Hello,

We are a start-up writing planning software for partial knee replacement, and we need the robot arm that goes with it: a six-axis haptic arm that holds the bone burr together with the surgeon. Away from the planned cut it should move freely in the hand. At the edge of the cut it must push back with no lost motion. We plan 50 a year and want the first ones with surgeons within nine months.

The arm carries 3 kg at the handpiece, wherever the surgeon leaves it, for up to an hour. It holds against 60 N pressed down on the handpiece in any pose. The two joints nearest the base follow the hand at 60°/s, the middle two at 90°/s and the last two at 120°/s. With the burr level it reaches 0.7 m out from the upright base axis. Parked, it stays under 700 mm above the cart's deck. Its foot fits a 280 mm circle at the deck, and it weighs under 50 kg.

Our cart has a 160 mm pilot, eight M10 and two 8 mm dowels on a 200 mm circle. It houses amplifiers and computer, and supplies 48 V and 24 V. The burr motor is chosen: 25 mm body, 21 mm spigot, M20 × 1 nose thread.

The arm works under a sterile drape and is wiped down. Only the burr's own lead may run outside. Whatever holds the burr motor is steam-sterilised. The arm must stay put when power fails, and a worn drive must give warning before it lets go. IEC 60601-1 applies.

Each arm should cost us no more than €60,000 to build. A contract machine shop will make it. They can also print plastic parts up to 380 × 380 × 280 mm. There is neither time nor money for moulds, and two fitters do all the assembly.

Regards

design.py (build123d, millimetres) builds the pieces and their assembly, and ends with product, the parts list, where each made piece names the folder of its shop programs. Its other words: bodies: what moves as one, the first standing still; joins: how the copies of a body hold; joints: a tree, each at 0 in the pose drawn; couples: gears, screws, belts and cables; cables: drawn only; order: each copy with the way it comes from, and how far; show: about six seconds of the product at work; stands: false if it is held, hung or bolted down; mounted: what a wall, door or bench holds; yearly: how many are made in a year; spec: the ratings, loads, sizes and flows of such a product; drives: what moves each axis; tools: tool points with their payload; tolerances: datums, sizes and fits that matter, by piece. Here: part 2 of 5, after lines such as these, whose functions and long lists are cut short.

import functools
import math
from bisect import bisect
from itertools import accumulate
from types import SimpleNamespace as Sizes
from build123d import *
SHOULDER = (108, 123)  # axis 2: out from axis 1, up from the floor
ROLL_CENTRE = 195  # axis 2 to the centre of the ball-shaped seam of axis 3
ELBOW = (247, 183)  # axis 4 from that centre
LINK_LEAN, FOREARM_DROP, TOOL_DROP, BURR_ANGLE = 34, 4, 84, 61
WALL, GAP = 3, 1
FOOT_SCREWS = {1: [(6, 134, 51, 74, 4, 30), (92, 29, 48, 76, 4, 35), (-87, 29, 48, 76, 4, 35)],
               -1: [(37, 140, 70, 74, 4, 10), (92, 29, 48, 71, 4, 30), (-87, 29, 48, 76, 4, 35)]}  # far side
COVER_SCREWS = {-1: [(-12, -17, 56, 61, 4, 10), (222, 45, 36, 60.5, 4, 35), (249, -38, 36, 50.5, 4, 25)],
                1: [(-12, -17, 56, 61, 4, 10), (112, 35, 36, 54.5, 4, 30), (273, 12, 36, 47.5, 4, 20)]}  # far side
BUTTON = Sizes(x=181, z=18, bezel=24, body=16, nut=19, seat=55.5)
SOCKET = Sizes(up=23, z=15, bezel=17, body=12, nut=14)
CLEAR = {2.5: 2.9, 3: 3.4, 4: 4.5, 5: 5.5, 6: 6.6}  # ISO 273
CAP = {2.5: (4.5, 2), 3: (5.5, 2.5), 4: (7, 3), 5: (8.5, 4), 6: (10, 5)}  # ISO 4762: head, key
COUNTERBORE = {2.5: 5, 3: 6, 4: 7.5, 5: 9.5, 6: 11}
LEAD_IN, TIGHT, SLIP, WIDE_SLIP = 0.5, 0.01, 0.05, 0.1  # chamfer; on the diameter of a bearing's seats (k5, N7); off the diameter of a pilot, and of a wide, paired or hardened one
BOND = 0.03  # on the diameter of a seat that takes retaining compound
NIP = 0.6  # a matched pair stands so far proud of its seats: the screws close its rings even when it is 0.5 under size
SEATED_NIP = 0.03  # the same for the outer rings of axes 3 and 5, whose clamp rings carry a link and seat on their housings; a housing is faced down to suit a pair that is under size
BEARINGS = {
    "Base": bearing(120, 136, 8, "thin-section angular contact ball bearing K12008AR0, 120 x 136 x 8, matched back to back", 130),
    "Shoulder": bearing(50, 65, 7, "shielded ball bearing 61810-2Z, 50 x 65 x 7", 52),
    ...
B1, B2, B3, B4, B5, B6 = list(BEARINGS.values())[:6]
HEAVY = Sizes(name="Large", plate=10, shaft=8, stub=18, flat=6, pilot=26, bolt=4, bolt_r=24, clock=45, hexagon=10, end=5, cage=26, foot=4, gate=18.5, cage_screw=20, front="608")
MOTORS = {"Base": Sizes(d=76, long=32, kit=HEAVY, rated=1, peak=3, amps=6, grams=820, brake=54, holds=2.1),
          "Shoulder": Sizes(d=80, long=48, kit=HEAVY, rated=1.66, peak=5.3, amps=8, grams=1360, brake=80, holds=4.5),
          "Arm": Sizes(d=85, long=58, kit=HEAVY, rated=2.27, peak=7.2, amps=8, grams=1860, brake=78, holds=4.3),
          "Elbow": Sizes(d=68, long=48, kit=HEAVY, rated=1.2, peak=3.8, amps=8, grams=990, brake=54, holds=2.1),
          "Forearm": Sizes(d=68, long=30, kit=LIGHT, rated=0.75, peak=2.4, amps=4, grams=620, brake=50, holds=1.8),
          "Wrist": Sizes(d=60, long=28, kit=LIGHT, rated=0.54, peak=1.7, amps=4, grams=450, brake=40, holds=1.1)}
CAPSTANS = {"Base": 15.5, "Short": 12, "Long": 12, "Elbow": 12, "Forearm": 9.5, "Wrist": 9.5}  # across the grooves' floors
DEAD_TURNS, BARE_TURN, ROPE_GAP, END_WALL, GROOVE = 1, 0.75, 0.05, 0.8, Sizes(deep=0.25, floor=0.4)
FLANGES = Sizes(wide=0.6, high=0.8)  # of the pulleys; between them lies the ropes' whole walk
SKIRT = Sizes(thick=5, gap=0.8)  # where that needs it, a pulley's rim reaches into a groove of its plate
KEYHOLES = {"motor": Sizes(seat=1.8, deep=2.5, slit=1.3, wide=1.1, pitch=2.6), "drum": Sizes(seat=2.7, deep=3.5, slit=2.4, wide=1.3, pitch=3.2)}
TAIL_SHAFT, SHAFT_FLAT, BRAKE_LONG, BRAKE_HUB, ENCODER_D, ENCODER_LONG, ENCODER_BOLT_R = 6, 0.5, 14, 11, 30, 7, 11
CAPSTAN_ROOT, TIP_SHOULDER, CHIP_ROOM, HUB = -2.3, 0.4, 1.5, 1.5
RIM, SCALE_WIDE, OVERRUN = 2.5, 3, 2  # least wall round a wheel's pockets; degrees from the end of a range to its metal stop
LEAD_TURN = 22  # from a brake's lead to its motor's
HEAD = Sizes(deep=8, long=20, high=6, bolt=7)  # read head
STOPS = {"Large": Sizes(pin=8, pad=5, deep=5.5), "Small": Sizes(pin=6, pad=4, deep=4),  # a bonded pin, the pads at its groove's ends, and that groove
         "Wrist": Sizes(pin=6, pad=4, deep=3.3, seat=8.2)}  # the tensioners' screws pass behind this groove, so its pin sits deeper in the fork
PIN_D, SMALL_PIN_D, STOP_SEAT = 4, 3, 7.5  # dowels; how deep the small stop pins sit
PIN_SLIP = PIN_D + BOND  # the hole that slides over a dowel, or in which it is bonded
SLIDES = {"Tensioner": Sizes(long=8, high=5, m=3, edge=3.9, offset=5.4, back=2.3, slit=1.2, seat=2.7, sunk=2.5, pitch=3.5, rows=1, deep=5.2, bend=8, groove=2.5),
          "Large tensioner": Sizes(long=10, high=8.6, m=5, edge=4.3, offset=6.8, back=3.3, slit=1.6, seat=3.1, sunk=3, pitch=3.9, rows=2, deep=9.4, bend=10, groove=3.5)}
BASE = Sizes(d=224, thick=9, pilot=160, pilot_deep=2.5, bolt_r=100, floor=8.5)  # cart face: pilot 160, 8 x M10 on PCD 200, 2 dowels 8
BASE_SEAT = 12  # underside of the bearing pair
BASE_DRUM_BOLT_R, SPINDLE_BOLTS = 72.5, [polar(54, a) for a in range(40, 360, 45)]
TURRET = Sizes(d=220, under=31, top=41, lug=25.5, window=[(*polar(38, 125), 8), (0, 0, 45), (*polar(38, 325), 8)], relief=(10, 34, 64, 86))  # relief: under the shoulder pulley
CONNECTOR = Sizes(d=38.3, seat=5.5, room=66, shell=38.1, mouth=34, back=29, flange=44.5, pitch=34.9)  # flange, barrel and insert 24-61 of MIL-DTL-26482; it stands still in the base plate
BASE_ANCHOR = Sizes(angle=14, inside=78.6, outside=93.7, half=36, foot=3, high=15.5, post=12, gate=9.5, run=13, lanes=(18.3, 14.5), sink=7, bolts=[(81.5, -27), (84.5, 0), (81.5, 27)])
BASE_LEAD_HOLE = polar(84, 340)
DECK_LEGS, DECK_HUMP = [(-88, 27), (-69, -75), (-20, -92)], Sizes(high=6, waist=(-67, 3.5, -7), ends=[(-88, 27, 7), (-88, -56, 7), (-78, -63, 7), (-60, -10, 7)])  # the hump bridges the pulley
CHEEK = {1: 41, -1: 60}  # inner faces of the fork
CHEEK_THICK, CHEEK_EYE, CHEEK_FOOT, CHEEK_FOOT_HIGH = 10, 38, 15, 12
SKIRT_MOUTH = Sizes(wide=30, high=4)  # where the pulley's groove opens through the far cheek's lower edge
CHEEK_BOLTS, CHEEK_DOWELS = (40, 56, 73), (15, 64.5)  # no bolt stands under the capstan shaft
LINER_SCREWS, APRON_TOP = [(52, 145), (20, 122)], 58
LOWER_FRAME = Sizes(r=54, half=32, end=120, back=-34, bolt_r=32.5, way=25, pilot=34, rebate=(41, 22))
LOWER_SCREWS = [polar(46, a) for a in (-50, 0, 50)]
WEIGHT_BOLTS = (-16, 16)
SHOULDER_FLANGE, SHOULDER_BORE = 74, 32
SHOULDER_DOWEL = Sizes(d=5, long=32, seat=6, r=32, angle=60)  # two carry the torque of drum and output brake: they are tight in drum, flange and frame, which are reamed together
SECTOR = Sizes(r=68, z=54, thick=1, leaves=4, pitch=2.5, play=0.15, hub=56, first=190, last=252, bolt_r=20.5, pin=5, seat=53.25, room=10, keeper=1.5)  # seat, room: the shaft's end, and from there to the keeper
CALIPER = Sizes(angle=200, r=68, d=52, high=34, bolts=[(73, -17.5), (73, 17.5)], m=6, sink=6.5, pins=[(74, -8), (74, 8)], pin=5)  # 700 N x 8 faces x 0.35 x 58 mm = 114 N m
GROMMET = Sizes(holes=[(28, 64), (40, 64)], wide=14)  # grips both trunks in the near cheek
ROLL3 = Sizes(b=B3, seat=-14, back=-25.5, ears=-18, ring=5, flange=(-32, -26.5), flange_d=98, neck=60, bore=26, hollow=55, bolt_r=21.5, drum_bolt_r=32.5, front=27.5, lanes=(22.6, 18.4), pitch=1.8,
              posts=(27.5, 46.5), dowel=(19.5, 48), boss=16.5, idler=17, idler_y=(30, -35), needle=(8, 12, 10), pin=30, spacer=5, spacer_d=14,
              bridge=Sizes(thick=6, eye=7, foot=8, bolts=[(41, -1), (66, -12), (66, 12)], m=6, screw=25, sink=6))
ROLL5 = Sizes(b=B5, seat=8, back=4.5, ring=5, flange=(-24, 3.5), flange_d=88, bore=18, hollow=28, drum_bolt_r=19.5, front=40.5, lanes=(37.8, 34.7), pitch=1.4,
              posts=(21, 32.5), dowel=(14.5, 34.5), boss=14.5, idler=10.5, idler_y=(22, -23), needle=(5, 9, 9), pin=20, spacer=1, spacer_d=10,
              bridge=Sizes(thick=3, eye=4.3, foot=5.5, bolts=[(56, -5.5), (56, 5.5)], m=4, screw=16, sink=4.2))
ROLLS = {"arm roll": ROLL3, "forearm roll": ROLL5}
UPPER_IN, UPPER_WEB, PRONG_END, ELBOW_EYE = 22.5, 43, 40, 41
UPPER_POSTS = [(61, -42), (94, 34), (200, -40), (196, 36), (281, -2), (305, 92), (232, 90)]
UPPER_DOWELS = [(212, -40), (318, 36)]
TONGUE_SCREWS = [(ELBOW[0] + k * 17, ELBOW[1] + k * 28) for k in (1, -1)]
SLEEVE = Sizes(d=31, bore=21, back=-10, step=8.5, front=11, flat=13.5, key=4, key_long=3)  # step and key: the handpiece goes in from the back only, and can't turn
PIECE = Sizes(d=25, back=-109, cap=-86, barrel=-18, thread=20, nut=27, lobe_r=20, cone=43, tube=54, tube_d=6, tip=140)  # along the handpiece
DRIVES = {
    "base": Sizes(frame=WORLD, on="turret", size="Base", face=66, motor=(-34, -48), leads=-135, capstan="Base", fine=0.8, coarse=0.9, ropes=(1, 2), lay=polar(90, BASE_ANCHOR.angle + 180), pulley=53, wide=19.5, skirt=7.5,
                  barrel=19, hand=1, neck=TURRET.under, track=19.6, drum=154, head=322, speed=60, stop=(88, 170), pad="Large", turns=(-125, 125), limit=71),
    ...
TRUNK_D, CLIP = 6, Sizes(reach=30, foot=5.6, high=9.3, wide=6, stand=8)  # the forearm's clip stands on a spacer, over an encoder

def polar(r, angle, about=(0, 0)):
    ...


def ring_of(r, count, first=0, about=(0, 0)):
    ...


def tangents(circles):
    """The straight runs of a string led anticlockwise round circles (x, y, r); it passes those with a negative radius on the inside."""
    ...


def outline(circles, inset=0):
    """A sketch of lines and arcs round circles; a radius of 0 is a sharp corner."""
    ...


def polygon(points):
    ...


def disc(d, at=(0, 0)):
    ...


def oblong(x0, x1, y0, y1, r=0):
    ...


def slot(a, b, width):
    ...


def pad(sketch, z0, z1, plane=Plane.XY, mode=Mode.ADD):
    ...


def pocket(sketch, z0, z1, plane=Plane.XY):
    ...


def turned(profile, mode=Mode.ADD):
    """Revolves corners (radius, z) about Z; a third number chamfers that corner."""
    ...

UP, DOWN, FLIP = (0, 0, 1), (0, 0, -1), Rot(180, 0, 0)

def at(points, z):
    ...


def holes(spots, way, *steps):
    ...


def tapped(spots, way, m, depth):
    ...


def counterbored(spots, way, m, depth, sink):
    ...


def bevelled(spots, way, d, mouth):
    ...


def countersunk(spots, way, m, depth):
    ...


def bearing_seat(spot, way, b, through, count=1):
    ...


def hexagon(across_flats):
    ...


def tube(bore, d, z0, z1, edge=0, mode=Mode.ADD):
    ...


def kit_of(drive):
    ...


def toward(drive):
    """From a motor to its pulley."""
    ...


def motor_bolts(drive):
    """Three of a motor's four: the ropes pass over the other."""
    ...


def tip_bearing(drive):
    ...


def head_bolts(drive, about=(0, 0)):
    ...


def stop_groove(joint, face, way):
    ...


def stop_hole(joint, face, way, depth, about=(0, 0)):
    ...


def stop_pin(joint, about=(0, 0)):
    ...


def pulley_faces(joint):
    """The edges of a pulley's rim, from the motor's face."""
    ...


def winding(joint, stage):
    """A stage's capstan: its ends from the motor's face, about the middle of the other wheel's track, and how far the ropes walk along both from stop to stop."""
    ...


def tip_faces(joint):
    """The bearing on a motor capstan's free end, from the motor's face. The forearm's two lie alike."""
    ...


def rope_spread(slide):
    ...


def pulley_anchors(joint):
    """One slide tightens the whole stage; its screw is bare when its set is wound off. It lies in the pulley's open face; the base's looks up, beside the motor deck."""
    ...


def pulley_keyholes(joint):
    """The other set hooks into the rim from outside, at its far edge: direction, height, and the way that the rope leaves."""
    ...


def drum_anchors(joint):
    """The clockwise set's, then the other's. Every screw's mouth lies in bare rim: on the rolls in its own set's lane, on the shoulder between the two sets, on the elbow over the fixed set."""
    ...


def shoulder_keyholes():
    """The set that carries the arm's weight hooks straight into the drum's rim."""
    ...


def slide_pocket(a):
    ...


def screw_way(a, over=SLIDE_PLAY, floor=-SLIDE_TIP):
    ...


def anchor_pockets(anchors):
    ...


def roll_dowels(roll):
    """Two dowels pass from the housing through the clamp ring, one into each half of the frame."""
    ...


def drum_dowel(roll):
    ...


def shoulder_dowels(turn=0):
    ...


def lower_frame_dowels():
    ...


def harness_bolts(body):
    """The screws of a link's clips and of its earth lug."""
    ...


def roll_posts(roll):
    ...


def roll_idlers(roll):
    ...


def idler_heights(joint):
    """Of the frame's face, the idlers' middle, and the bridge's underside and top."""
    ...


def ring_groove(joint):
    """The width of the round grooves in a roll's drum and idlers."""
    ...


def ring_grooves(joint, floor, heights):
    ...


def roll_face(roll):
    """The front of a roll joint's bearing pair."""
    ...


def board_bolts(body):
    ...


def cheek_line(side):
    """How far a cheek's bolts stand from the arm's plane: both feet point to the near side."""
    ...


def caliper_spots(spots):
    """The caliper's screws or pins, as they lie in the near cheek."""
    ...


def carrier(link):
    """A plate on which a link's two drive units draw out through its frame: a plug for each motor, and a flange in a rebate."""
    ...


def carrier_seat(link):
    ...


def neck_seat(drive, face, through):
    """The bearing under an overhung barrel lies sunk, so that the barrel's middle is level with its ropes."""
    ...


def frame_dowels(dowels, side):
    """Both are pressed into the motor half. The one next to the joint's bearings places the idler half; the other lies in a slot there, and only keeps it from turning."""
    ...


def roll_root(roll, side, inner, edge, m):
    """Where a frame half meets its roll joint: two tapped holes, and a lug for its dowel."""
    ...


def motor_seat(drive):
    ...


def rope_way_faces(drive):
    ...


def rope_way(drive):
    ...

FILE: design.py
def make_outer_ring(name):
    """With its balls and shields."""
    b = BEARINGS[name]
    inside, shield = b.d / 2 + 0.16 * (b.D - b.d) + 0.03, b.D / 2 - 0.16 * (b.D - b.d)
    with BuildPart() as part:
        turned([(inside, 0.3), (shield, 0.3), (shield, 0), (b.D / 2, 0, 0.3), (b.D / 2, b.w, 0.3), (shield, b.w), (shield, b.w - 0.3), (inside, b.w - 0.3)])
    return part.part


def brake_bolts(motor):
    return ring_of(motor.brake / 2 - 4, 3, 60)


def make_stator(size):
    motor, kit = MOTORS[size], MOTORS[size].kit
    with BuildPart() as part:
        turned([(kit.shaft / 2 + 0.02, -2), ((kit.pilot - SLIP) / 2, -2, LEAD_IN), ((kit.pilot - SLIP) / 2, 0), (motor.d / 2, 0, 1), (motor.d / 2, motor.long, 1),
                (TAIL_SHAFT / 2 + 0.02, motor.long), (TAIL_SHAFT / 2 + 0.02, motor.long - 4), (motor.d / 5 + 0.5, motor.long - 4), (motor.d / 5 + 0.5, 4), (kit.shaft / 2 + 0.02, 4)])
        holes(at(ring_of(kit.bolt_r, 4, kit.clock), 0), DOWN, (kit.bolt, 8))
        holes(at(brake_bolts(motor), motor.long), UP, (3, 7))
    return part.part


def make_rotor(size):
    motor, kit = MOTORS[size], MOTORS[size].kit
    tip, tail, r = -kit.stub, motor.long + BRAKE_LONG + ENCODER_LONG - 2, (kit.shaft - 0.02) / 2
    with BuildPart() as part:
        turned([(0, tip), (r, tip, LEAD_IN), (r, 4.05), (motor.d / 5, 4.05), (motor.d / 5, motor.long - 4.05), (TAIL_SHAFT / 2, motor.long - 4.05), (TAIL_SHAFT / 2, tail, 0.3), (0, tail)])
        pocket(oblong(kit.shaft / 2 - SHAFT_FLAT, kit.shaft, -5, 5), tip, tip + kit.flat)
        pocket(oblong(TAIL_SHAFT / 2 - SHAFT_FLAT, TAIL_SHAFT, -5, 5), motor.long, tail)
    return part.part


def make_brake(size):
    r, bore = MOTORS[size].brake / 2, BRAKE_HUB / 2 + 0.5
    with BuildPart() as part:
        turned([(r - 8, 0), (r, 0), (r, BRAKE_LONG, 0.5), (bore, BRAKE_LONG), (bore, 3.1), (r - 8, 3.1)])
        counterbored(at(brake_bolts(MOTORS[size]), BRAKE_LONG), UP, 3, BRAKE_LONG, 3.3)
        holes(at(ring_of(ENCODER_BOLT_R, 2, 90), BRAKE_LONG), UP, (2.5, 5.5))
    return part.part


def make_brake_disc(size):
    r = MOTORS[size].brake / 2 - 9
    with BuildPart() as part:
        turned([(0, 0.1), (r, 0.1), (r, 3), (BRAKE_HUB / 2, 3), (BRAKE_HUB / 2, BRAKE_LONG - 1), (0, BRAKE_LONG - 1)])
        pocket(disc(TAIL_SHAFT + BOND) - oblong((TAIL_SHAFT + BOND) / 2 - SHAFT_FLAT, TAIL_SHAFT, -5, 5), 0, BRAKE_LONG)
    return part.part


def make_encoder():
    with BuildPart() as part:
        turned([(7.5, 0), (ENCODER_D / 2, 0), (ENCODER_D / 2, ENCODER_LONG, 0.5), (0, ENCODER_LONG), (0, ENCODER_LONG - 1.5), (7.5, ENCODER_LONG - 1.5)])
        counterbored(at(ring_of(ENCODER_BOLT_R, 2, 90), ENCODER_LONG), UP, 2.5, ENCODER_LONG, 3)
    return part.part


def make_encoder_disc():
    with BuildPart() as part:
        tube(TAIL_SHAFT + 0.03, 14, 0.5, ENCODER_LONG - 2.4)
    return part.part


def make_scale(d):
    with BuildPart() as part:
        tube(d + 0.2, d + 2, 0, SCALE_WIDE)
    return part.part


def make_read_head():
    with BuildPart() as part:
        pad(oblong(-HEAD.deep / 2, HEAD.deep / 2, -HEAD.long / 2 - 0.5, HEAD.long / 2 + 0.5, 1), 0, HEAD.high)
        counterbored([(0, k * HEAD.bolt, HEAD.high) for k in (-1, 1)], UP, 2.5, HEAD.high, 2.6)
    return part.part


def make_stop_pad(size):
    with BuildPart() as part:
        tube(0, STOPS[size].pad, 0, STOPS[size].deep - 0.5)
    return part.part


def make_needle_bearing(roll):
    bore, d, wide = roll.needle
    with BuildPart() as part:
        tube(bore + 0.04, d, -wide / 2, wide / 2, 0.4)
    return part.part


# Each stage has one set of open ropes for each direction. Their turns are drawn as plain bands, as wide as the ropes walk, and their ends inside the wheels are left off
def strand(path, d):
    sweep(Plane(path @ 0, z_dir=path % 0) * disc(0.9 * d), path)


def side_by_side(w, z):
    return [z + (k - (w.starts - 1) / 2) * w.pitch for k in range(w.starts)]


def turns(wheel, d, z, wide, centre, first=0, arc=360):
    revolve(Pos(*centre) * Rot(0, 0, first) * (Plane.XZ * oblong(wheel / 2 + 0.1, wheel / 2 + d, z - wide / 2, z + wide / 2)), Axis((*centre, 0), UP), arc)


def capstan_turns(drive, w, centre):
    turns(w.crest, w.rope, drive.face + sum(w.ends) / 2, w.ends[1] - w.ends[0] - 2, centre)


def rope_loop(drive, w, capstan, wheel, centre):
    """A stage at mid-travel whose ropes go all round the larger wheel."""
    z = drive.face + sum(w.ends) / 2
    capstan_turns(drive, w, capstan)
    turns(wheel, w.rope, z, w.band, centre)
    for start, end, _ in tangents([(*capstan, (w.crest + w.rope) / 2), (*centre, (wheel + w.rope) / 2)]):
        for height in side_by_side(w, z):
            strand(Edge.make_line((*start, height), (*end, height)), w.rope)


def make_motor_cable(joint):
    drive = DRIVES[joint]
    with BuildPart() as part:
        rope_loop(drive, winding(joint, "motor"), drive.motor, drive.pulley, drive.lay)
    return part.part


def make_base_cable():
    drive = DRIVES["base"]
    with BuildPart() as part:
        rope_loop(drive, winding("base", "drum"), drive.lay, drive.drum, (0, 0))
    return part.part


def make_drum_cable(joint, axis):
    """Each set leaves the capstan at the height to which it has walked, and winds across the track to the lane in which it is anchored."""
    drive, w = DRIVES[joint], winding(joint, "drum")
    runs = tangents([(*axis, (drive.drum + w.rope) / 2), (*drive.lay, (w.crest + w.rope) / 2)])
    with BuildPart() as part:
        capstan_turns(drive, w, drive.lay)
        for way, entry, (start, end, side), wound in zip((-1, 1), drive.anchors, runs, (drive.turns[1] + OVERRUN, OVERRUN - drive.turns[0])):
            lane = drive.track + w.hand * way * (w.walk - BARE_TURN * w.lead) / 2
            leave, wrap = lane - w.hand * way * w.walk * wound / (drive.turns[1] - drive.turns[0] + 2 * OVERRUN), way * (entry - side) % 360
            for z in side_by_side(w, leave):
                strand(Edge.make_line((*start, z), (*end, z)), w.rope)
            for z, wide, first, last in (((lane + leave) / 2, w.lead + abs(lane - leave), -2, wound), (lane, w.lead - ROPE_GAP, wound, wrap)):
                turns(drive.drum, w.rope, z, wide, axis, side + min(way * first, way * last), last - first)
    return part.part


def make_roll_cable(joint, roll):
    """Each set runs from the capstan over its own idler, twists a quarter turn, and goes half round the drum in its own lane."""
    drive, w, middle = DRIVES[joint], winding(joint, "drum"), idler_heights(joint).middle
    r = (drive.drum + w.rope) / 2
    with BuildPart() as part:
        capstan_turns(drive, w, drive.lay)
        for side, idler, lane in zip((1, -1), roll_idlers(roll), roll.lanes):
            start, end, _ = tangents([(*drive.lay, side * (w.crest + w.rope) / 2), (*idler, side * roll.idler)])[0]
            for k in range(w.starts):
                x, z = lane + (k - 0.5) * roll.pitch, middle - side * k * roll.pitch
                bend = Edge.make_three_point_arc(end, polar(roll.idler, side * 120, idler), polar(roll.idler, side * 182, idler))
                strand(Pos(0, 0, z) * Wire([Edge.make_line(start, end), bend]), w.rope)
                strand(Edge.make_line((lane, idler[1], z), (x, 0, r)), 0.9 * w.rope)
                strand(Edge.make_three_point_arc(*((x, *polar(r, 90 + side * a)) for a in (-1, 90, 180))), w.rope)
    return part.part


def make_board_spacer(high):
    with BuildPart() as part:
        tube(3.2, 6, 0, high)
    return part.part


def make_earth_lug():
    with BuildPart() as part:
        pad(outline([(0, 0, 3), (5, -1.5, 0), (5, 1.5, 0)]) - disc(3.2), 0, 0.8)
        pad(oblong(4, 8, -1.5, 1.5), 0, 3)
    return part.part


def make_trunk_grommet():
    with BuildPart() as part:
        pad(slot(*GROMMET.holes, GROMMET.wide), CHEEK[1], CHEEK[1] + CHEEK_THICK)
        pad(slot(*GROMMET.holes, GROMMET.wide + 3), CHEEK[1] - 1.5, CHEEK[1])
        holes(at(GROMMET.holes, CHEEK[1] + CHEEK_THICK), UP, (TRUNK_D, 2 * CHEEK_THICK))
    return part.part


def connector_bolts():
    return ring_of(CONNECTOR.pitch / math.sqrt(2), 4, 45)


def make_base_connector():
    c = CONNECTOR
    with BuildPart() as part:
        tube(0, c.shell, 0.5, c.back, 0.5)
        pad(oblong(-c.flange / 2, c.flange / 2, -c.flange / 2, c.flange / 2, 4), c.seat - 3, c.seat)
        holes(at(connector_bolts(), c.seat), UP, (CLEAR[3], 3))
        pocket(disc(c.mouth) - oblong(c.mouth / 2 - 1.2, c.mouth, -1.5, 1.5), 0, BASE.floor)
    return part.part


def make_tool_socket():
    with BuildPart() as part:
        turned([(0, -16), (SOCKET.body / 2, -16, 0.5), (SOCKET.body / 2, 0), (SOCKET.bezel / 2, 0), (SOCKET.bezel / 2, 2, 0.7), (4.5, 2), (4.5, -6), (0, -6)])
    return part.part


def make_release_button():
    with BuildPart() as part:
        turned([(0, -11), (BUTTON.body / 2, -11, 0.5), (BUTTON.body / 2, 0), (BUTTON.bezel / 2, 0), (BUTTON.bezel / 2, 2.5, 1.5), (8, 2.5), (7, 3.5), (0, 3.5)])
    return part.part


def make_panel_nut(fitting):
    with BuildPart() as part:
        pad(hexagon(fitting.nut) - disc(fitting.body), -WALL - 3, -WALL)
    return part.part


def make_cable_bush(bore, long, lip):
    r = bore / 2
    with BuildPart() as part:
        turned([(r - 1, -long, 0.3), (r - 0.05, -long, 0.3), (r - 0.05, 0), (r + lip, 0), (r + lip, 1), (r - 1, 1, 0.6)])
    return part.part


def make_handpiece_cap():
    with BuildPart() as part:
        turned([(0, PIECE.back + 6), (4, PIECE.back + 6), (4, PIECE.back), (PIECE.d / 2 - 4, PIECE.back), (PIECE.d / 2 - 1, PIECE.back + 2), (PIECE.d / 2, PIECE.back + 6),
                (PIECE.d / 2, PIECE.cap), (PIECE.thread / 2, PIECE.cap), (PIECE.thread / 2, PIECE.cap + 6), (0, PIECE.cap + 6)])
    return part.part


def make_handpiece_barrel():
    with BuildPart() as part:
        tube(0, PIECE.d, PIECE.cap, PIECE.barrel, 0.3)
        holes([(0, 0, PIECE.cap)], DOWN, (PIECE.thread, 8))
        holes([(0, 0, PIECE.barrel)], UP, (PIECE.thread, 8))
    return part.part


def make_handpiece_nose():
    r, end = (SLEEVE.bore - SLIP) / 2, PIECE.tip - 5
    with BuildPart() as part:
        turned([(0, PIECE.barrel - 6), (PIECE.thread / 2, PIECE.barrel - 6), (PIECE.thread / 2, PIECE.barrel), (PIECE.d / 2, PIECE.barrel), (PIECE.d / 2, SLEEVE.back), (r, SLEEVE.back),
                (r, SLEEVE.step - 0.3), (PIECE.thread / 2, SLEEVE.step - 0.3), (PIECE.thread / 2, PIECE.nut + 2), (PIECE.thread / 2 - 0.6, PIECE.nut + 2), (PIECE.thread / 2 - 0.6, PIECE.cone - 3),
                (PIECE.tube_d / 2, PIECE.tube), (PIECE.tube_d / 2, end, 0.8), (1.22, end), (1.22, 20), (0, 20)])
        pad(oblong(r - 1, PIECE.d / 2 - 0.2, (SLIP - SLEEVE.key) / 2, (SLEEVE.key - SLIP) / 2), SLEEVE.back, SLEEVE.back + SLEEVE.key_long)
    return part.part


def make_burr():
    with BuildPart() as part:
        tube(0, 2.38, 20.05, PIECE.tip)
        with Locations((0, 0, PIECE.tip)):
            Sphere(3)
        for angle in range(0, 360, 60):
            pocket(Rot(0, 0, angle) * polygon([(2, 0), (4, 0), (3, 2)]), PIECE.tip - 3, PIECE.tip + 3)
    return part.part


def sector_leaves():
    return [SECTOR.z + k * SECTOR.pitch for k in range(SECTOR.leaves)]


def make_output_brake():
    foot = CHEEK[1] + CHEEK_THICK
    with BuildPart() as part:
        pad(disc(CALIPER.d, (CALIPER.r, 0)), foot, foot + CALIPER.high)
        chamfer(part.edges().group_by(Axis.Z)[-1], 2)
        for z in sector_leaves():
            pocket(disc(2 * SECTOR.r + 2), z - SECTOR.play, z + SECTOR.thick + SECTOR.play)
        counterbored(at(CALIPER.bolts, foot + CALIPER.high), UP, CALIPER.m, CALIPER.high, CALIPER.sink)
        holes(at(CALIPER.pins, foot), DOWN, (CALIPER.pin + WIDE_SLIP, 11))  # outside the leaves' slots
    return part.part


# ---- Pieces of the cable drives
def groove_sleeve(w):
    """What the lathe takes off a barrel: one pitch of it, repeated from end to end. At both ends of the barrel a groove's middle lies on +X."""
    floor, high = GROOVE.floor * w.rope / 2, GROOVE.deep * w.rope + 0.02
    section = Plane.XZ * polygon([(w.d / 2, -floor), (w.d / 2 + high, -floor - high), (w.d / 2 + high, floor + high), (w.d / 2, floor)])
    turn = Rot(0, 0, 180) * Solid.sweep(section, Wire([Edge.make_helix(w.lead, w.lead, w.d / 2, lefthand=w.hand < 0)]), is_frenet=True)
    core = Solid.make_cylinder(w.crest / 2, w.pitch)
    for k in range(-(w.starts // 2), w.starts // 2 + 2):
        core -= Pos(0, 0, k * w.pitch - w.lead / 2) * turn
    bottom, *sides, top = (Solid.make_cylinder(w.crest, w.pitch) - core).faces().sort_by(lambda face: face.bounding_box().center().Z)
    return Pos(0, 0, w.ends[0]) * Solid(Shell([bottom, *(Pos(0, 0, k * w.pitch) * face for k in range(w.grooves) for face in sides), Pos(0, 0, (w.grooves - 1) * w.pitch) * top]))


def rope_grooves(w):
    keyholes(w.keyhole, w.d, capstan_keyholes(w))
    add(groove_sleeve(w), clean=False, mode=Mode.SUBTRACT)


def capstan_keyholes(w):
    """One at each end of each groove: direction, height, and the way that the rope leaves."""
    inset = w.keyhole.seat / 2 + END_WALL
    return [(angle, end + way * inset, way * w.hand) for angle in range(0, 360, 360 // w.starts) for end, way in zip(w.ends, (1, -1))]


def keyholes(k, d, spots):
    """Seats for the ropes' stops; from each a slit, too narrow for the stop, runs out the way that its rope pulls."""
    for angle, z, way in spots:
        holes([(*polar(d / 2 + 1, angle), z)], (*polar(1, angle), 0), (k.seat, k.deep + 1))
        pocket(Rot(0, 0, angle) * oblong(d / 2 - k.slit, d, *sorted((0, way * d))), z - k.wide / 2, z + k.wide / 2)


def capstan_profile(joint, barrel):
    w, b, (top, tip) = winding(joint, "motor"), tip_bearing(DRIVES[joint]), tip_faces(joint)
    neck = w.d / 2 - 0.2
    return [(0, tip), (b.seat, tip, LEAD_IN), (b.seat, top), (b.d / 2 + 1, top), (b.d / 2 + 1, w.ends[0]), (barrel / 2, w.ends[0]), (barrel / 2, w.ends[1]), (neck, w.ends[1]), (neck, CAPSTAN_ROOT), (0, CAPSTAN_ROOT)]


def capstan_socket(kit):
    """The bore for the motor's stub: round, then D-shaped where the stub has its flat, then room for the broach's chips."""
    return Sizes(d=kit.shaft, flat=kit.shaft / 2 - SHAFT_FLAT + BOND, core=kit.shaft - 2 * SHAFT_FLAT, step=kit.flat - kit.stub - LEAD_IN, floor=-kit.stub - LEAD_IN)


def make_capstan(joint):
    """Bonded on the motor's stub and driven by its flat; its other end runs in a bearing of its own."""
    w, s = winding(joint, "motor"), capstan_socket(kit_of(DRIVES[joint]))
    with BuildPart() as part:
        turned(capstan_profile(joint, w.crest + 0.2))
        holes([(0, 0, CAPSTAN_ROOT)], UP, (s.d, CAPSTAN_ROOT - s.step), (s.core, CAPSTAN_ROOT - s.floor + CHIP_ROOM))
        pocket(disc(s.d) - oblong(s.flat, s.d, -s.d, s.d), s.floor, s.step)
        rope_grooves(w)
    return part.part


def cage_profile(joint):
    kit, bore, end = kit_of(DRIVES[joint]), tip_bearing(DRIVES[joint]).bonded / 2, tip_faces(joint)[1]
    rim, foot = kit.bolt_r + kit.bolt + 1, -kit.plate - kit.foot
    return [(bore, end, LEAD_IN), (kit.cage / 2, end, 1), (kit.cage / 2, foot), (rim, foot, LEAD_IN), (rim, -kit.plate, 0.3), (bore, -kit.plate)]


def make_cage(joint):
    """Carries a capstan's tip bearing, and is open toward the pulley at +X. It centres itself on that bearing before the motor's screws draw it down."""
    kit, far = kit_of(DRIVES[joint]), 2 * kit_of(DRIVES[joint]).bolt_r
    with BuildPart() as part:
        turned(cage_profile(joint))
        pocket(oblong(1 - kit.bolt, far, -kit.gate, kit.gate) + oblong(kit.bolt + 1, far, -far, far), tip_faces(joint)[0], 0)
        holes(at(ring_of(kit.bolt_r, 4)[1:], -kit.plate), UP, (CLEAR[kit.bolt], kit.foot))
    return part.part


def pulley_hub(joint):
    """Where a pulley bears on its bearing, from the motor's face. The motor deck is raised over the base's."""
    return DRIVES[joint].skirt * (joint == "base") - kit_of(DRIVES[joint]).plate


def pulley_track(joint):
    top, end = pulley_faces(joint)
    return end + FLANGES.wide, top - FLANGES.wide


def pulley_dish(joint):
    """The room inside a pulley's skirt, and the hub that stands in it: two sketches."""
    drive = DRIVES[joint]
    return disc(drive.pulley - 2 * SKIRT.thick), disc(2 * BEARINGS[kit_of(drive).name].shoulder)


def pulley_profile(joint):
    """Z runs from the motor's face. The base's pulley stands between its bearings and has a hub on both sides."""
    drive, kit = DRIVES[joint], kit_of(DRIVES[joint])
    hub, (top, end), (low, high), r, bore = BEARINGS[kit.name].shoulder, pulley_faces(joint), pulley_track(joint), drive.pulley / 2, kit.hexagon / 2
    under = [(bore, end - HUB), (hub, end - HUB), (hub, end)] if joint == "base" else [(bore, end)]
    if joint == "base":
        hub = BEARINGS["Deck"].D / 2 - 1.5  # clear of that bearing's outer ring
    over = [(hub, top), (hub, pulley_hub(joint)), (bore, pulley_hub(joint))] if top < pulley_hub(joint) else [(bore, top)]
    return [*under, (r + FLANGES.high, end), (r + FLANGES.high, low), (r, low), (r, high), (r + FLANGES.high, high), (r + FLANGES.high, top), *over]


def make_pulley(joint):
    drive, kit, (top, end) = DRIVES[joint], kit_of(DRIVES[joint]), pulley_faces(joint)
    with BuildPart() as part:
        turned([(r - 1 if r == kit.hexagon / 2 else r, *rest) for r, *rest in pulley_profile(joint)])
        if top > pulley_hub(joint):
            dish, hub = pulley_dish(joint)
            pocket(dish, pulley_hub(joint), top)
            pocket(dish - hub, pulley_hub(joint) - HUB, top)
        pocket(hexagon(kit.hexagon), -40, 0)
        anchor_pockets(pulley_anchors(joint))
        keyholes(KEYHOLES["motor"], drive.pulley, pulley_keyholes(joint))
        if drive.pulley > 80:
            holes(at([polar(round(0.31 * drive.pulley), a) for a in (215, 260, 305, 350)], end), DOWN, (round(0.17 * drive.pulley), drive.wide))
    return part.part


def lay_shaft(joint, barrel=None):
    """A pulley's shaft with the second capstan: steps (radius, up to z) from the motor's face, the hexagon's ends, and the end screw.
    That screw clamps pulley and inner ring against a shoulder of the shaft, so none of its force passes through balls."""
    drive, kit, w = DRIVES[joint], kit_of(DRIVES[joint]), winding(joint, "drum")
    b, (first, last), r, neck, start, hub = BEARINGS[kit.name], w.ends, (barrel or w.crest) / 2, drive.neck - drive.face, pulley_faces(joint)[1] + 0.5, pulley_hub(joint)
    if joint == "base":
        deck = BEARINGS["Deck"]
        return Sizes(start=first, steps=[(r, last), (b.shoulder, neck), (b.seat, hub), (deck.seat, hub + deck.w - 0.2)], hexagon=(TURRET.top - drive.face, hub), screw=4)
    if joint in ("shoulder", "elbow"):
        across = {"shoulder": CHEEK[1], "elbow": UPPER_IN}[joint] - drive.face
        steps = [(b.seat, neck), (b.shoulder, first), (r, last), (b.shoulder, across), (b.seat, across + b.w)]
    else:
        wide = BEARINGS[kit.name + " neck"]
        steps = [(b.seat, b.w - kit.plate), (wide.d / 2 - 0.1, neck - drive.necks * wide.w), (wide.seat, neck + WIDE_SLIP), (wide.shoulder, first), (r, last)]
    return Sizes(start=start, steps=steps, hexagon=(start, hub), screw=kit.end)


def lay_shaft_profile(joint, barrel=None):
    shaft = lay_shaft(joint, barrel)
    starts = [shaft.start, *(z for _, z in shaft.steps)]
    corners = [(r, z) for (r, end), start in zip(shaft.steps, starts) for z in (start, end)]
    corners[:-1] = [(r, z - 1 if 0 < after - r < 0.2 else z) for (r, z), (after, _) in zip(corners, corners[1:])]  # a cone leads onto the neck bearing's seat
    first, last = ((*corner, edge) if corner[1] not in winding(joint, "drum").ends else corner for corner, edge in ((corners[0], 0.3), (corners[-1], LEAD_IN)))
    return [(0, shaft.start), first, *corners[1:-1], last, (0, starts[-1])]


def make_lay_shaft(joint):
    shaft, kit, w = lay_shaft(joint), kit_of(DRIVES[joint]), winding(joint, "drum")
    with BuildPart() as part:
        turned(lay_shaft_profile(joint, w.crest + 0.2))
        pocket(disc(20) - hexagon(kit.hexagon - SLIP), *shaft.hexagon)
        tapped(*(([(0, 0, shaft.steps[-1][1])], UP) if joint == "base" else ([(0, 0, shaft.start)], DOWN)), shaft.screw, 10.5)
        rope_grooves(w)
    return part.part


def slide_seats(s):
    return [(k * s.pitch / 2, (row - (s.rows - 1) / 2) * s.pitch) for k in (-1, 1) for row in range(s.rows)]


def make_tensioner(name):
    """A slide for one rope set. Each rope is laid into a slit, and its stop drawn into a seat that closes over it; both ends have seats, so that it lies face up in a left or a right pocket.
    It travels 10 mm (the large one 8) along a self-locking screw, which lies in the wheel at both ends and bears on its tip; without that screw it stops at the pocket's end."""
    s = SLIDES[name]
    with BuildPart() as part:
        pad(oblong(0, s.long, -s.offset - s.back, s.edge, 0.8), -s.high / 2, s.high / 2)
        for y, z in slide_seats(s)[::s.rows]:
            pocket(oblong(0, s.long, y - s.slit / 2, y + s.slit / 2), z - s.slit / 2, s.high / 2)
        for x, way in ((0, -1), (s.long, 1)):
            holes([(x, y, z) for y, z in slide_seats(s)], (way, 0, 0), (s.seat, s.sunk))
        holes([(s.long, -s.offset, 0)], (1, 0, 0), (s.m, s.long))
    return part.part


def idler_grooves(joint):
    """Floor and heights. The set that leaves the capstan lower takes the lower two, the other the upper two."""
    return 2 * ROLLS[joint].idler - DRIVES[joint].coarse, [k * ROLLS[joint].pitch for k in (-1, 0, 1)]


def idler_profile(joint):
    roll, (_, d, wide) = ROLLS[joint], ROLLS[joint].needle
    bore, hub, rim, half = (d - TIGHT) / 2, d / 2 + 2, (idler_grooves(joint)[0] + 0.9 * ring_groove(joint)) / 2, roll.pitch + ring_groove(joint) / 2 + 0.7
    return [(bore, -wide / 2), (hub, -wide / 2, 0.3), (hub, -half), (rim, -half), (rim, half), (hub, half), (hub, wide / 2, 0.3), (bore, wide / 2)]


def make_idler(joint):
    with BuildPart() as part:
        turned(idler_profile(joint))
        ring_grooves(joint, *idler_grooves(joint))
    return part.part


def idler_spacer_profile(roll):
    bore = roll.needle[0] / 2 + SLIP
    return [(bore, 0), (roll.spacer_d / 2, 0, 0.3), (roll.spacer_d / 2, roll.spacer, 0.3), (bore, roll.spacer)]


def make_idler_spacer(roll):
    with BuildPart() as part:
        turned(idler_spacer_profile(roll))
    return part.part


def make_idler_bridge(joint):
    """Holds the outer ends of both idlers' hardened pins, whose inner ends are pressed into the frame. Its foot stands between the ropes."""
    roll, b, z = ROLLS[joint], ROLLS[joint].bridge, idler_heights(joint)
    (upper, lower), feet = ((*spot, b.eye) for spot in roll_idlers(roll)), [(*bolt, b.foot) for bolt in b.bolts]
    with BuildPart() as part:
        pad(outline(feet), z.plate, z.under)
        pad(outline([upper, *[(roll.front - 5, 0, -11)] * (roll is ROLL5), lower, *feet[-2:]]), z.under, z.top)  # the small one clears the clamp ring's horn
        holes(at(roll_idlers(roll), z.under), DOWN, (roll.needle[0] + BOND, b.thick))
        counterbored(at(b.bolts, z.top), UP, b.m, z.top - z.plate, b.sink)
    return part.part


def make_cable_clip():
    """A saddle that keeps a joint's twist and pull from the plugs; the tie that draws it shut on the trunk is left off"""
    c = CLIP
    with BuildPart() as part:
        pad(oblong(0, c.reach, 2, c.foot) + oblong(-5, 5, 2, c.high + 2.5, 1), -c.wide / 2, c.wide / 2, Plane.YZ)
        pocket(disc(TRUNK_D + 0.2, (0, c.high)) + oblong(-2.7, 2.7, c.high, c.high + 5), -c.wide, c.wide, Plane.YZ)
        pad(disc(8, (0, c.reach)), 0, c.foot)
        holes([(0, c.reach, c.foot)], UP, (CLEAR[3], c.foot))
    return part.part


def drum_profile(joint, bore):
    """A disc with the stop's groove in its face at z = 0, and the tensioners in the other."""
    r, thick = DRIVES[joint].drum / 2, DRIVES[joint].thick
    return [(bore / 2, 0, LEAD_IN), (r, 0, 0.3), (r, thick, 0.3), (bore / 2, thick, LEAD_IN)]


def drum_fittings(joint):
    stop_groove(joint, 0, DOWN)
    anchor_pockets(drum_anchors(joint))

# ---- Axis 1
def base_plate_profile():
    spigot, c = (B1.D - WIDE_SLIP) / 2, CONNECTOR
    return [(c.d / 2, c.seat, LEAD_IN), (c.room / 2, c.seat), (c.room / 2, BASE.pilot_deep), (BASE.pilot / 2, BASE.pilot_deep), (BASE.pilot / 2, 0, LEAD_IN), (BASE.d / 2, 0, 1), (BASE.d / 2, BASE.thick, 1),
            (spigot, BASE.thick), (spigot, BASE_SEAT, 0.3), (B1.lip / 2, BASE_SEAT), (B1.lip / 2, BASE.floor), (c.d / 2, BASE.floor, LEAD_IN)]


def make_base_plate():
    with BuildPart() as part:
        turned(base_plate_profile())
        holes(at(ring_of(BASE.bolt_r, 8, 22.5), 0), DOWN, (10, BASE.thick))
        holes(at(ring_of(BASE.bolt_r, 2), 0), DOWN, (8, BASE.thick))
        counterbored(at(ring_of(BASE_DRUM_BOLT_R, 8), BASE.pilot_deep), DOWN, 4, BASE.thick, 4.2)
        holes([(Rot(0, 0, BASE_ANCHOR.angle) * Pos(*bolt)).position for bolt in BASE_ANCHOR.bolts], DOWN, (4, BASE.thick))
        holes(at(connector_bolts(), CONNECTOR.seat), DOWN, (3, BASE.thick))
        stop_groove("base", BASE.thick, UP)
    return part.part


def base_anchor_pocket(a):
    """In the block's outer face, with the ropes' notch in its end wall."""
    half = rope_spread(SLIDES[a.name])
    return slide_pocket(a) + oblong(BASE_ANCHOR.gate - BASE_ANCHOR.run - 1, 3, -half, half)


def make_base_anchor():
    """The base drum is too thin for tensioners: its ropes turn back round this block's post to theirs, which lie open to the outside."""
    b, top, s = BASE_ANCHOR, BASE.thick + BASE_ANCHOR.high, SLIDES["Tensioner"]
    with BuildPart() as part:
        pad(oblong(b.inside - 3, b.outside, -b.half, b.half, 3) - disc(2 * b.inside), BASE.thick, top)
        pocket(oblong(0, b.outside, -b.gate, b.gate) - disc(b.post, b.bolts[1]), BASE.thick + b.foot, top)
        for a in drum_anchors("base"):
            pocket(base_anchor_pocket(a), s.high / 2 - s.deep, s.high / 2, Plane(a.axis))
            screw_way(a)
        counterbored(at(b.bolts, top), UP, 4, b.high, b.sink)
    return part.part


def base_drum_profile():
    r, seat, top = DRIVES["base"].drum / 2, BASE_SEAT + 2 * B1.w, TURRET.under - 0.5
    return [(B1.bonded / 2, BASE.thick + NIP, LEAD_IN), (r, BASE.thick + NIP, 0.3), (r, top, LEAD_IN), (B1.lip / 2, top), (B1.lip / 2, seat), (B1.bonded / 2, seat)]


def make_base_drum():
    with BuildPart() as part:
        turned(base_drum_profile())
        tapped(at(ring_of(BASE_DRUM_BOLT_R, 8), BASE.thick + NIP), DOWN, 4, 10.5)
    return part.part


def base_spindle_profile():
    clamp, pilot = BASE_SEAT + 2 * B1.w - NIP, (B1.d - 1 - WIDE_SLIP) / 2
    return [(48, BASE_SEAT - 2.5, LEAD_IN), (B1.shoulder, BASE_SEAT - 2.5, 0.3), (B1.shoulder, BASE_SEAT), (B1.seat, BASE_SEAT), (B1.seat, clamp), (pilot, clamp), (pilot, clamp + 2, 0.3), (48, clamp + 2, LEAD_IN)]


def make_base_spindle():
    with BuildPart() as part:
        turned(base_spindle_profile())
        tapped(at(SPINDLE_BOLTS, BASE_SEAT + 2 * B1.w + 2 - NIP), UP, 5, 12)
    return part.part


def make_turret():
    drive, thick, clamp = DRIVES["base"], TURRET.top - TURRET.under, BASE_SEAT + 2 * B1.w
    tip, seat = tip_bearing(drive), TURRET.top - drive.face - tip_faces("base")[1] + TIP_SHOULDER
    with BuildPart() as part:
        pad(disc(TURRET.d), TURRET.under, TURRET.top)
        pad(disc(2 * B1.shoulder), clamp, TURRET.under)
        holes([(0, 0, clamp)], DOWN, (B1.d - 1, 2))
        for x, z, y, *_ in FOOT_SCREWS[1][1:]:  # lugs for the covers
            y -= WALL * (x > 0)  # the apron's ears lie on the front ones
            for side in (1, -1):
                pad(oblong(x - 7, x + 7, *sorted((side * y, side * (y - 10.5))), 2), TURRET.lug, TURRET.under)
                pocket(oblong(*sorted((x - math.copysign(12, x), 2 * x)), *sorted((side * y, side * 120)), 5), TURRET.under, TURRET.top)
                tapped([(x, side * y, z)], (0, side, 0), 4, 8)
        counterbored(at(SPINDLE_BOLTS, TURRET.top), UP, 5, 12, 5.5)
        bearing_seat((*drive.lay, TURRET.under), DOWN, BEARINGS["Large"], thick)
        for side in (1, -1):
            holes([(x, -cheek_line(side), TURRET.top) for x in CHEEK_BOLTS], UP, (6, 14))
            holes([(x, -cheek_line(side), TURRET.top) for x in CHEEK_DOWELS], UP, (PIN_SLIP if side > 0 else PIN_D, 14))
        holes(at(DECK_LEGS, TURRET.top), UP, (5, thick))
        tapped([*board_bolts("turret"), *at(harness_bolts("turret"), TURRET.top)], UP, 3, 6)
        tapped(at(head_bolts(drive), TURRET.under), DOWN, 2.5, 5.5)
        pocket(outline(TURRET.window), clamp, TURRET.top)  # the harness rises here from its coil
        holes([(*drive.motor, TURRET.top)], UP, (tip.bonded, seat), (tip.lip, seat + GAP))
        bevelled([(*drive.motor, TURRET.top)], UP, tip.bonded, tip.bonded + 2 * LEAD_IN)
        pocket(oblong(*TURRET.relief, 4), TURRET.top - GAP, TURRET.top)
        stop_hole("base", TURRET.top, UP, thick)
        holes([(*BASE_LEAD_HOLE, TURRET.top)], UP, (9, thick))
    return part.part


def make_motor_deck():
    drive, (back, left, right, front) = DRIVES["base"], DECK_HUMP.ends
    under, roof, top = drive.face - HEAVY.plate, drive.face + pulley_hub("base"), drive.face + DECK_HUMP.high
    with BuildPart() as part:
        pad(outline([back, (*drive.lay, 13), left, (*DECK_LEGS[1], 7), (*DECK_LEGS[2], 7), (*drive.motor, 32), front, DECK_HUMP.waist]), under, drive.face)
        pad(outline([back, (*drive.lay, 13), left, right, (*drive.motor, -MOTORS["Base"].d / 2 - 0.5), front, DECK_HUMP.waist]), drive.face, top)
        pocket(outline([(*drive.motor, CAPSTANS["Base"] / 2 + 2.5), (*drive.lay, drive.pulley / 2 + FLANGES.high + SKIRT.gap)]), under, roof)
        for leg in DECK_LEGS:
            pad(disc(13, leg), TURRET.top, under)
        motor_seat(drive)
        holes(at(motor_bolts(drive), under), DOWN, (COUNTERBORE[HEAVY.bolt], HEAVY.bolt + 0.3))
        bearing_seat((*drive.lay, roof), DOWN, BEARINGS["Deck"], top - roof)
        counterbored(at(DECK_LEGS, top), UP, 5, top - TURRET.top, DECK_HUMP.high + 3)
    return part.part


# ---- Axis 2
def make_cheek(side):
    """The near cheek (1) carries the output brake, the far one (-1) the shoulder's drive."""
    drive, inner, outer, inward = DRIVES["shoulder"], side * CHEEK[side], side * (CHEEK[side] + CHEEK_THICK), (0, 0, -side)
    screw, foot = FOOT_SCREWS[side][0][:2], max(inner, outer)
    back = [(-5, 112, -10), (5, TURRET.top, 0)] if side > 0 else [(*drive.motor, 31), (-66, TURRET.top, 0)]
    with BuildPart() as part:
        pad(outline([(88, TURRET.top, 0), (*SHOULDER, CHEEK_EYE), (*screw, 7), *back]), inner, outer)
        pad(oblong(CHEEK_DOWELS[0] - 8, CHEEK_BOLTS[-1] + 8, TURRET.top, TURRET.top + CHEEK_FOOT_HIGH), foot, foot + CHEEK_FOOT)
        bearing_seat((*SHOULDER, inner), inward, B2, CHEEK_THICK)
        bearing_seat((*drive.lay, inner), inward, BEARINGS["Large"], CHEEK_THICK)
        holes([(x, TURRET.top, cheek_line(side)) for x in CHEEK_BOLTS], (0, -1, 0), (CLEAR[6], CHEEK_FOOT_HIGH))
        holes([(x, TURRET.top, cheek_line(side)) for x in CHEEK_DOWELS], (0, -1, 0), (PIN_SLIP, CHEEK_FOOT_HIGH))
        holes(at(LINER_SCREWS, inner), inward, (3, CHEEK_THICK))
        holes(at([screw], inner), inward, (4, CHEEK_THICK))
        if side > 0:
            pocket(slot(*GROMMET.holes, GROMMET.wide), inner, outer)
            holes(at(caliper_spots(CALIPER.bolts), inner), inward, (CALIPER.m, CHEEK_THICK))
            holes(at(caliper_spots(CALIPER.pins), inner), inward, (CALIPER.pin + BOND, CHEEK_THICK))
        else:
            motor_seat(drive)
            rope_way(drive)
            pocket(Pos(drive.lay[0], TURRET.top) * oblong(-SKIRT_MOUTH.wide / 2, SKIRT_MOUTH.wide / 2, 0, SKIRT_MOUTH.high), *rope_way_faces(drive))
            holes(at(head_bolts(drive, SHOULDER), inner), inward, (2.5, CHEEK_THICK))
            stop_hole("shoulder", inner, inward, CHEEK_THICK, SHOULDER)
    return part.part


def make_lower_frame():
    f = LOWER_FRAME
    with BuildPart() as part:
        pad(outline([(0, 0, f.r), (f.end, -f.r, 0), (f.end, f.r, 0)]) - oblong(-f.r - 1, f.back, -f.r, f.r), -f.half, f.half)
        holes([(0, 0, f.half)], UP, (B2.d + 2, 2 * f.half))
        bevelled([(0, 0, f.half)], UP, B2.d + 2, B2.d + 4)
        tapped(at(ring_of(f.bolt_r, 6, 30), f.half), UP, 5, 10)
        holes(at(lower_frame_dowels(), f.half), UP, (SHOULDER_DOWEL.d, SHOULDER_DOWEL.seat + 0.5))
        for side in (1, -1):
            tapped(at(LOWER_SCREWS, side * f.half), (0, 0, side), 3, 5.5)
            for k in (1, -1):
                pocket(oblong(54, f.end - 20, *sorted((4 * k, 37 * k)), 9), side * f.half, side * (f.half - 4))
                pocket(oblong(-f.r, f.end, *sorted((k * f.rebate[0], k * 60))), side * f.rebate[1], side * f.half)  # a driver's way to the arm housing's screws
        tapped([(f.back, 0, z) for z in WEIGHT_BOLTS], (-1, 0, 0), 4, 9)
        holes([(f.end, 0, 0)], (1, 0, 0), (f.way, f.end), (f.pilot, 3.5))
        tapped([(f.end, y, z) for z, y in ring_of(ROLL3.bolt_r, 6)], (1, 0, 0), 6, 12)
    return part.part


def make_counterweight():
    """It fills the hub behind axis 2 and offsets only 0.2 N m; the motor carries the rest."""
    f = LOWER_FRAME
    with BuildPart() as part:
        pad(disc(2 * f.r) & oblong(-f.r - 1, f.back, -38, 38), -f.half, f.half)
        counterbored([(-f.r, 0, z) for z in WEIGHT_BOLTS], (-1, 0, 0), 4, 20, 9)
    return part.part


def shoulder_shaft_profile():
    body, drum, end = (B2.d + 2 - SLIP) / 2, -CHEEK[-1] + GAP + DRIVES["shoulder"].thick, -CHEEK[-1] - B2.w
    return [(SHOULDER_BORE / 2, end, LEAD_IN), (B2.seat, end, LEAD_IN), (B2.seat, -CHEEK[-1]), (B2.shoulder - SLIP / 2, -CHEEK[-1], 0.3), (B2.shoulder - SLIP / 2, drum), (SHOULDER_FLANGE / 2, drum, 0.3),
            (SHOULDER_FLANGE / 2, -LOWER_FRAME.half, 0.3), (body, -LOWER_FRAME.half), (body, CHEEK[1]), (B2.seat, CHEEK[1]), (B2.seat, SECTOR.seat, LEAD_IN), (SHOULDER_BORE / 2, SECTOR.seat, LEAD_IN)]


def sector_pins(turn=-LINK_LEAN):
    return ring_of(SECTOR.bolt_r, 6, turn)


def sector_bolts(turn=-LINK_LEAN):
    return ring_of(SECTOR.bolt_r, 3, turn + 30)


def make_shoulder_shaft():
    with BuildPart() as part:
        turned(shoulder_shaft_profile())
        holes(at(ring_of(LOWER_FRAME.bolt_r, 6, 30), -LOWER_FRAME.half), UP, (CLEAR[5], 10))
        holes(at(shoulder_dowels(), -LOWER_FRAME.half), UP, (SHOULDER_DOWEL.d, 10))
        holes([(-B2.shoulder, 0, 0)], (-1, 0, 0), (LOWER_FRAME.way, B2.shoulder))  # the harness leaves here
        holes(at(sector_pins(0), SECTOR.seat), UP, (SECTOR.pin, 11))
        tapped(at(sector_bolts(0), SECTOR.seat), UP, 3, 10)
    return part.part


def make_shoulder_drum():
    with BuildPart() as part:
        turned(drum_profile("shoulder", 2 * B2.shoulder))
        drum_fittings("shoulder")
        keyholes(KEYHOLES["drum"], DRIVES["shoulder"].drum, shoulder_keyholes())
        holes(at(ring_of(LOWER_FRAME.bolt_r, 6, 30 - LINK_LEAN), 0), DOWN, (CLEAR[5], 20), (CAP[5][0] + 0.5, 5.5))
        holes(at(shoulder_dowels(-LINK_LEAN), 0), DOWN, (SHOULDER_DOWEL.d, 20))
    return part.part


def make_brake_sector():
    """A leaf, ground on both faces. It slides on six hardened pins in the shaft's end, which carry the torque, and finds the middle of its own slot in the caliper."""
    with BuildPart() as part:
        pad(disc(2 * SECTOR.r) & outline([(0, 0, SECTOR.hub / 2), (*polar(SECTOR.r + 1, SECTOR.first), 0), (*polar(SECTOR.r + 15, (SECTOR.first + SECTOR.last) / 2), 0),
                                          (*polar(SECTOR.r + 1, SECTOR.last), 0)]), 0, SECTOR.thick)
        holes([(0, 0, SECTOR.thick)], UP, (SHOULDER_BORE, SECTOR.thick))
        holes(at(sector_pins(), SECTOR.thick), UP, (SECTOR.pin + WIDE_SLIP, SECTOR.thick))
        holes(at(sector_bolts(), SECTOR.thick), UP, (CLEAR[6], SECTOR.thick))
    return part.part


def make_sector_keeper():
    """Stands on three spacers, clear of the leaves."""
    with BuildPart() as part:
        tube(SHOULDER_BORE, SECTOR.hub, 0, SECTOR.keeper)
        holes(at(sector_bolts(), SECTOR.keeper), UP, (CLEAR[3], SECTOR.keeper))
    return part.part


# ---- Axis 3
def arm_spindle_profile():
    r, root, (back, front), pilot = ROLL3, LOWER_FRAME.end - ROLL_CENTRE, ROLL3.flange, (LOWER_FRAME.pilot - SLIP) / 2
    end = roll_face(r) - NIP
    return [(r.bore / 2, root - 3, LEAD_IN), (pilot, root - 3, LEAD_IN), (pilot, root), (r.neck / 2, root, LEAD_IN), (r.neck / 2, back), (r.flange_d / 2, back, LEAD_IN), (r.flange_d / 2, front, LEAD_IN),
            (B3.shoulder, front), (B3.shoulder, r.seat), (B3.seat, r.seat), (B3.seat, end, LEAD_IN), (r.hollow / 2, end, LEAD_IN), (r.hollow / 2, root + 50), (r.bore / 2, root + 50, LEAD_IN)]


def make_arm_spindle():
    r = ROLL3
    with BuildPart() as part:
        turned(arm_spindle_profile())
        holes(at(ring_of(r.bolt_r, 6), LOWER_FRAME.end - ROLL_CENTRE), DOWN, (CLEAR[6], 50))
        tapped(at(ring_of(r.drum_bolt_r, 5), roll_face(r) - NIP), UP, 4, 9)
        holes(at(drum_dowel(r), roll_face(r) - NIP), UP, (PIN_D, 6.5))
        stop_groove("arm roll", r.flange[1], UP)
    return part.part


def arm_housing_outline():
    (x, y), lug = ROLL3.posts, COVER_SCREWS[1][0][2] - 4
    return outline([(x, -y, 6), (lug, -21, 4), (lug, 21, 4), (x, y, 6), (-x, y, 6), (-lug, 21, 4), (-lug, -21, 4), (-x, -y, 6)])


def make_arm_housing():
    r, face, (z, y, lug, *_) = ROLL3, roll_face(ROLL3) - SEATED_NIP, COVER_SCREWS[1][0]
    with BuildPart() as part:
        pad(arm_housing_outline(), r.ears, face)
        pad(outline([(0, 0, r.flange_d / 2), (*stop_pin("arm roll"), 8)]), r.back, r.ears)
        bearing_seat((0, 0, face), UP, B3, face - r.seat + GAP, 2)
        holes([(0, 0, r.back)], DOWN, (2 * B3.shoulder + GAP, 20))
        holes(at(roll_posts(r), face), UP, (CLEAR[5], face - r.ears))
        holes(at(roll_dowels(r), face), UP, (SMALL_PIN_D, 6.5))
        stop_hole("arm roll", r.back, DOWN, STOP_SEAT + 0.5)
        for side in (1, -1):
            tapped([(side * lug, y, z)], (side, 0, 0), 4, 6.5)
    return part.part


def make_arm_clamp_ring():
    r, top = ROLL3, roll_face(ROLL3) + ROLL3.ring
    with BuildPart() as part:
        pad(arm_housing_outline() - disc(B3.lip), roll_face(r), top)
        holes(at(roll_posts(r), top), UP, (CLEAR[5], r.ring))
        holes(at(roll_dowels(r), top), UP, (SMALL_PIN_D, r.ring))
        holes(at(head_bolts(DRIVES["arm roll"]), top), UP, (2.5, r.ring))
    return part.part


def roll_drum_grooves(joint):
    """Floor and heights."""
    return DRIVES[joint].drum, [lane + k * ROLLS[joint].pitch / 2 for lane in ROLLS[joint].lanes for k in (1, -1)]


def roll_drum_profile(joint, r):
    """Its hub clamps the inner rings, and its scale stops against the grooved track."""
    drum, face, pilot, back = DRIVES[joint].drum / 2, roll_face(r), (r.hollow - SLIP) / 2, roll_face(r) + r.ring + GAP
    track = drum + 0.35 * ring_groove(joint)
    return [(r.bore / 2, face - 3, 1), (pilot, face - 3, LEAD_IN), (pilot, face), (r.b.shoulder, face), (r.b.shoulder, back), (drum, back, 0.3), (drum, back + SCALE_WIDE), (track, back + SCALE_WIDE),
            (track, r.front, 0.3), (r.bore / 2, r.front, 1)]


def make_roll_drum(joint, r):
    with BuildPart() as part:
        turned(roll_drum_profile(joint, r))
        ring_grooves(joint, *roll_drum_grooves(joint))
        anchor_pockets(drum_anchors(joint))
        holes(at(drum_dowel(r), roll_face(r)), DOWN, (PIN_D, 6.5))
        if r is ROLL3:
            counterbored(at(ring_of(r.drum_bolt_r, 5), r.front), UP, 4, r.front - roll_face(r), 4.2)
        else:
            tapped(at(ring_of(r.drum_bolt_r, 4, 45), roll_face(r)), DOWN, 4, 7.6)
    return part.part


# ---- Upper arm and axis 4
def make_motor_carrier(link):
    c = carrier(link)
    with BuildPart() as part:
        pad(outline(c.corners), c.outer, c.step)
        for drive, bore in zip(c.drives, c.bores):
            pocket(disc(bore + 7, drive.motor), c.step, c.inner)  # a cutter's way between the plugs
            pad(disc(bore - WIDE_SLIP, drive.motor), c.step, c.inner)
            motor_seat(drive)
        rope_way(c.drives[0])
        countersunk(at(c.bolts, c.outer), DOWN, c.kit.bolt, c.kit.plate)
    return part.part


def lead_radius(motor):
    """The motors on carriers have their lead in the back face, beside the brake, so that all leads pass the frame's bore."""
    return (motor.d + motor.brake) / 4


def brake_window(drive):
    motor = MOTORS[drive.size]
    return outline([(*drive.motor, motor.brake / 2 + 1), *((*polar(lead_radius(motor), toward(drive) + drive.leads + a, drive.motor), 3.5) for a in (-4, LEAD_TURN))])


def idler_seats(joint):
    roll, plate, thick = ROLLS[joint], idler_heights(joint).plate, kit_of(DRIVES[joint]).plate
    holes(at(roll_idlers(roll), plate), UP, (roll.needle[0], thick))
    holes(at(roll.bridge.bolts, plate), UP, (roll.bridge.m, thick))


def make_upper_frame(side):
    """The half on -Z carries the motors, the half on +Z the idlers and the board; they meet on their posts and walls."""
    inner, outer, inward, outward = side * UPPER_IN, side * (UPPER_IN + HEAVY.plate), (0, 0, -side), (0, 0, side)
    roll, elbow, root, prong = DRIVES["arm roll"], DRIVES["elbow"], roll_face(ROLL3) + ROLL3.ring, ROLL3.posts[1] + 6
    bore = carrier("Upper").bores[0] / 2
    with BuildPart() as part:
        pad(outline([(root, -prong, 0), (PRONG_END, -prong, 0), (*roll.motor, bore + 10), (*COVER_SCREWS[-1][2][:2], 5.5), (296, 40, 30), (*ELBOW, ELBOW_EYE), (223, 58.5, -7), (*COVER_SCREWS[-1][1][:2], 6),
                     (205, UPPER_WEB + 10, -10), (184, UPPER_WEB + 10, -10), (*roll.motor, bore + 10), (PRONG_END + 9, UPPER_WEB + 9, -9), (PRONG_END, prong, 0), (root, prong, 0)]), inner, outer)
        pocket(oblong(0, ROLL3.front + GAP, -39, 39, 3.5), inner, outer)
        pocket(outline([(254, 70, 9), (283, 72, 9), (276, 112, 9), (250, 108, 9)]), inner, inner + side * 6)
        pad(outline([(*UPPER_POSTS[0], 6.5), (*roll.motor, bore + 7), (*UPPER_DOWELS[0], 5), (*UPPER_POSTS[2], 6.5), (*roll.motor, -bore - 1), (118, -41, -7), (74, -36.5, -7)]), 0, inner)
        pad(outline([(*UPPER_POSTS[4], 6.5), (*UPPER_DOWELS[1], 5), (*UPPER_POSTS[5], 6.5), (298, 78, -8), (303, 38, -10), (284, 14, -8)]), 0, inner)
        for post in (UPPER_POSTS[1], UPPER_POSTS[3], UPPER_POSTS[6]):
            pad(disc(13, post), 0, inner)
        frame_dowels(UPPER_DOWELS, side)
        roll_root(ROLL3, side, inner, prong, 5)
        bearing_seat((*ELBOW, inner), inward, B4, HEAVY.plate)
        bearing_seat((*elbow.lay, inner), inward, BEARINGS["Large"], HEAVY.plate)
        holes([(x, y, outer) for x, y, *_ in COVER_SCREWS[side][1:]], outward, (4, HEAVY.plate))
        holes(at(TONGUE_SCREWS, outer), outward, (3, HEAVY.plate))
        tapped([hatch_screws(ELBOW_EYE)[side < 0]], (0, 1, 0), 3, 8.5)
        if side < 0:
            carrier_seat("Upper")
            bearing_seat((*roll.lay, outer), outward, BEARINGS["Large"], HEAVY.plate)
            tapped(at(UPPER_POSTS, 0), inward, 5, 14.5)
            tapped(at(head_bolts(elbow, ELBOW), inner), inward, 2.5, 5.5)
            stop_hole("elbow", inner, inward, HEAVY.plate, ELBOW)
        else:
            pad(disc(2 * ROLL3.boss, roll.lay), roll.neck - 16, inner)
            neck_seat(roll, outer, 16)
            holes([(*roll.motor, inner)], inward, (2 * bore, HEAVY.plate))
            holes([(*elbow.motor, inner)], inward, (MOTORS["Elbow"].d + 1, 3.5))
            for window in (brake_window(elbow), slot((84, -30), (101, -30), 13)):
                pocket(window, inner, outer)
            counterbored(at(UPPER_POSTS, outer), outward, 5, outer, 5.5)
            idler_seats("arm roll")
            holes([*board_bolts("upper arm"), *at(harness_bolts("upper arm"), outer)], outward, (3, HEAVY.plate))
    return part.part
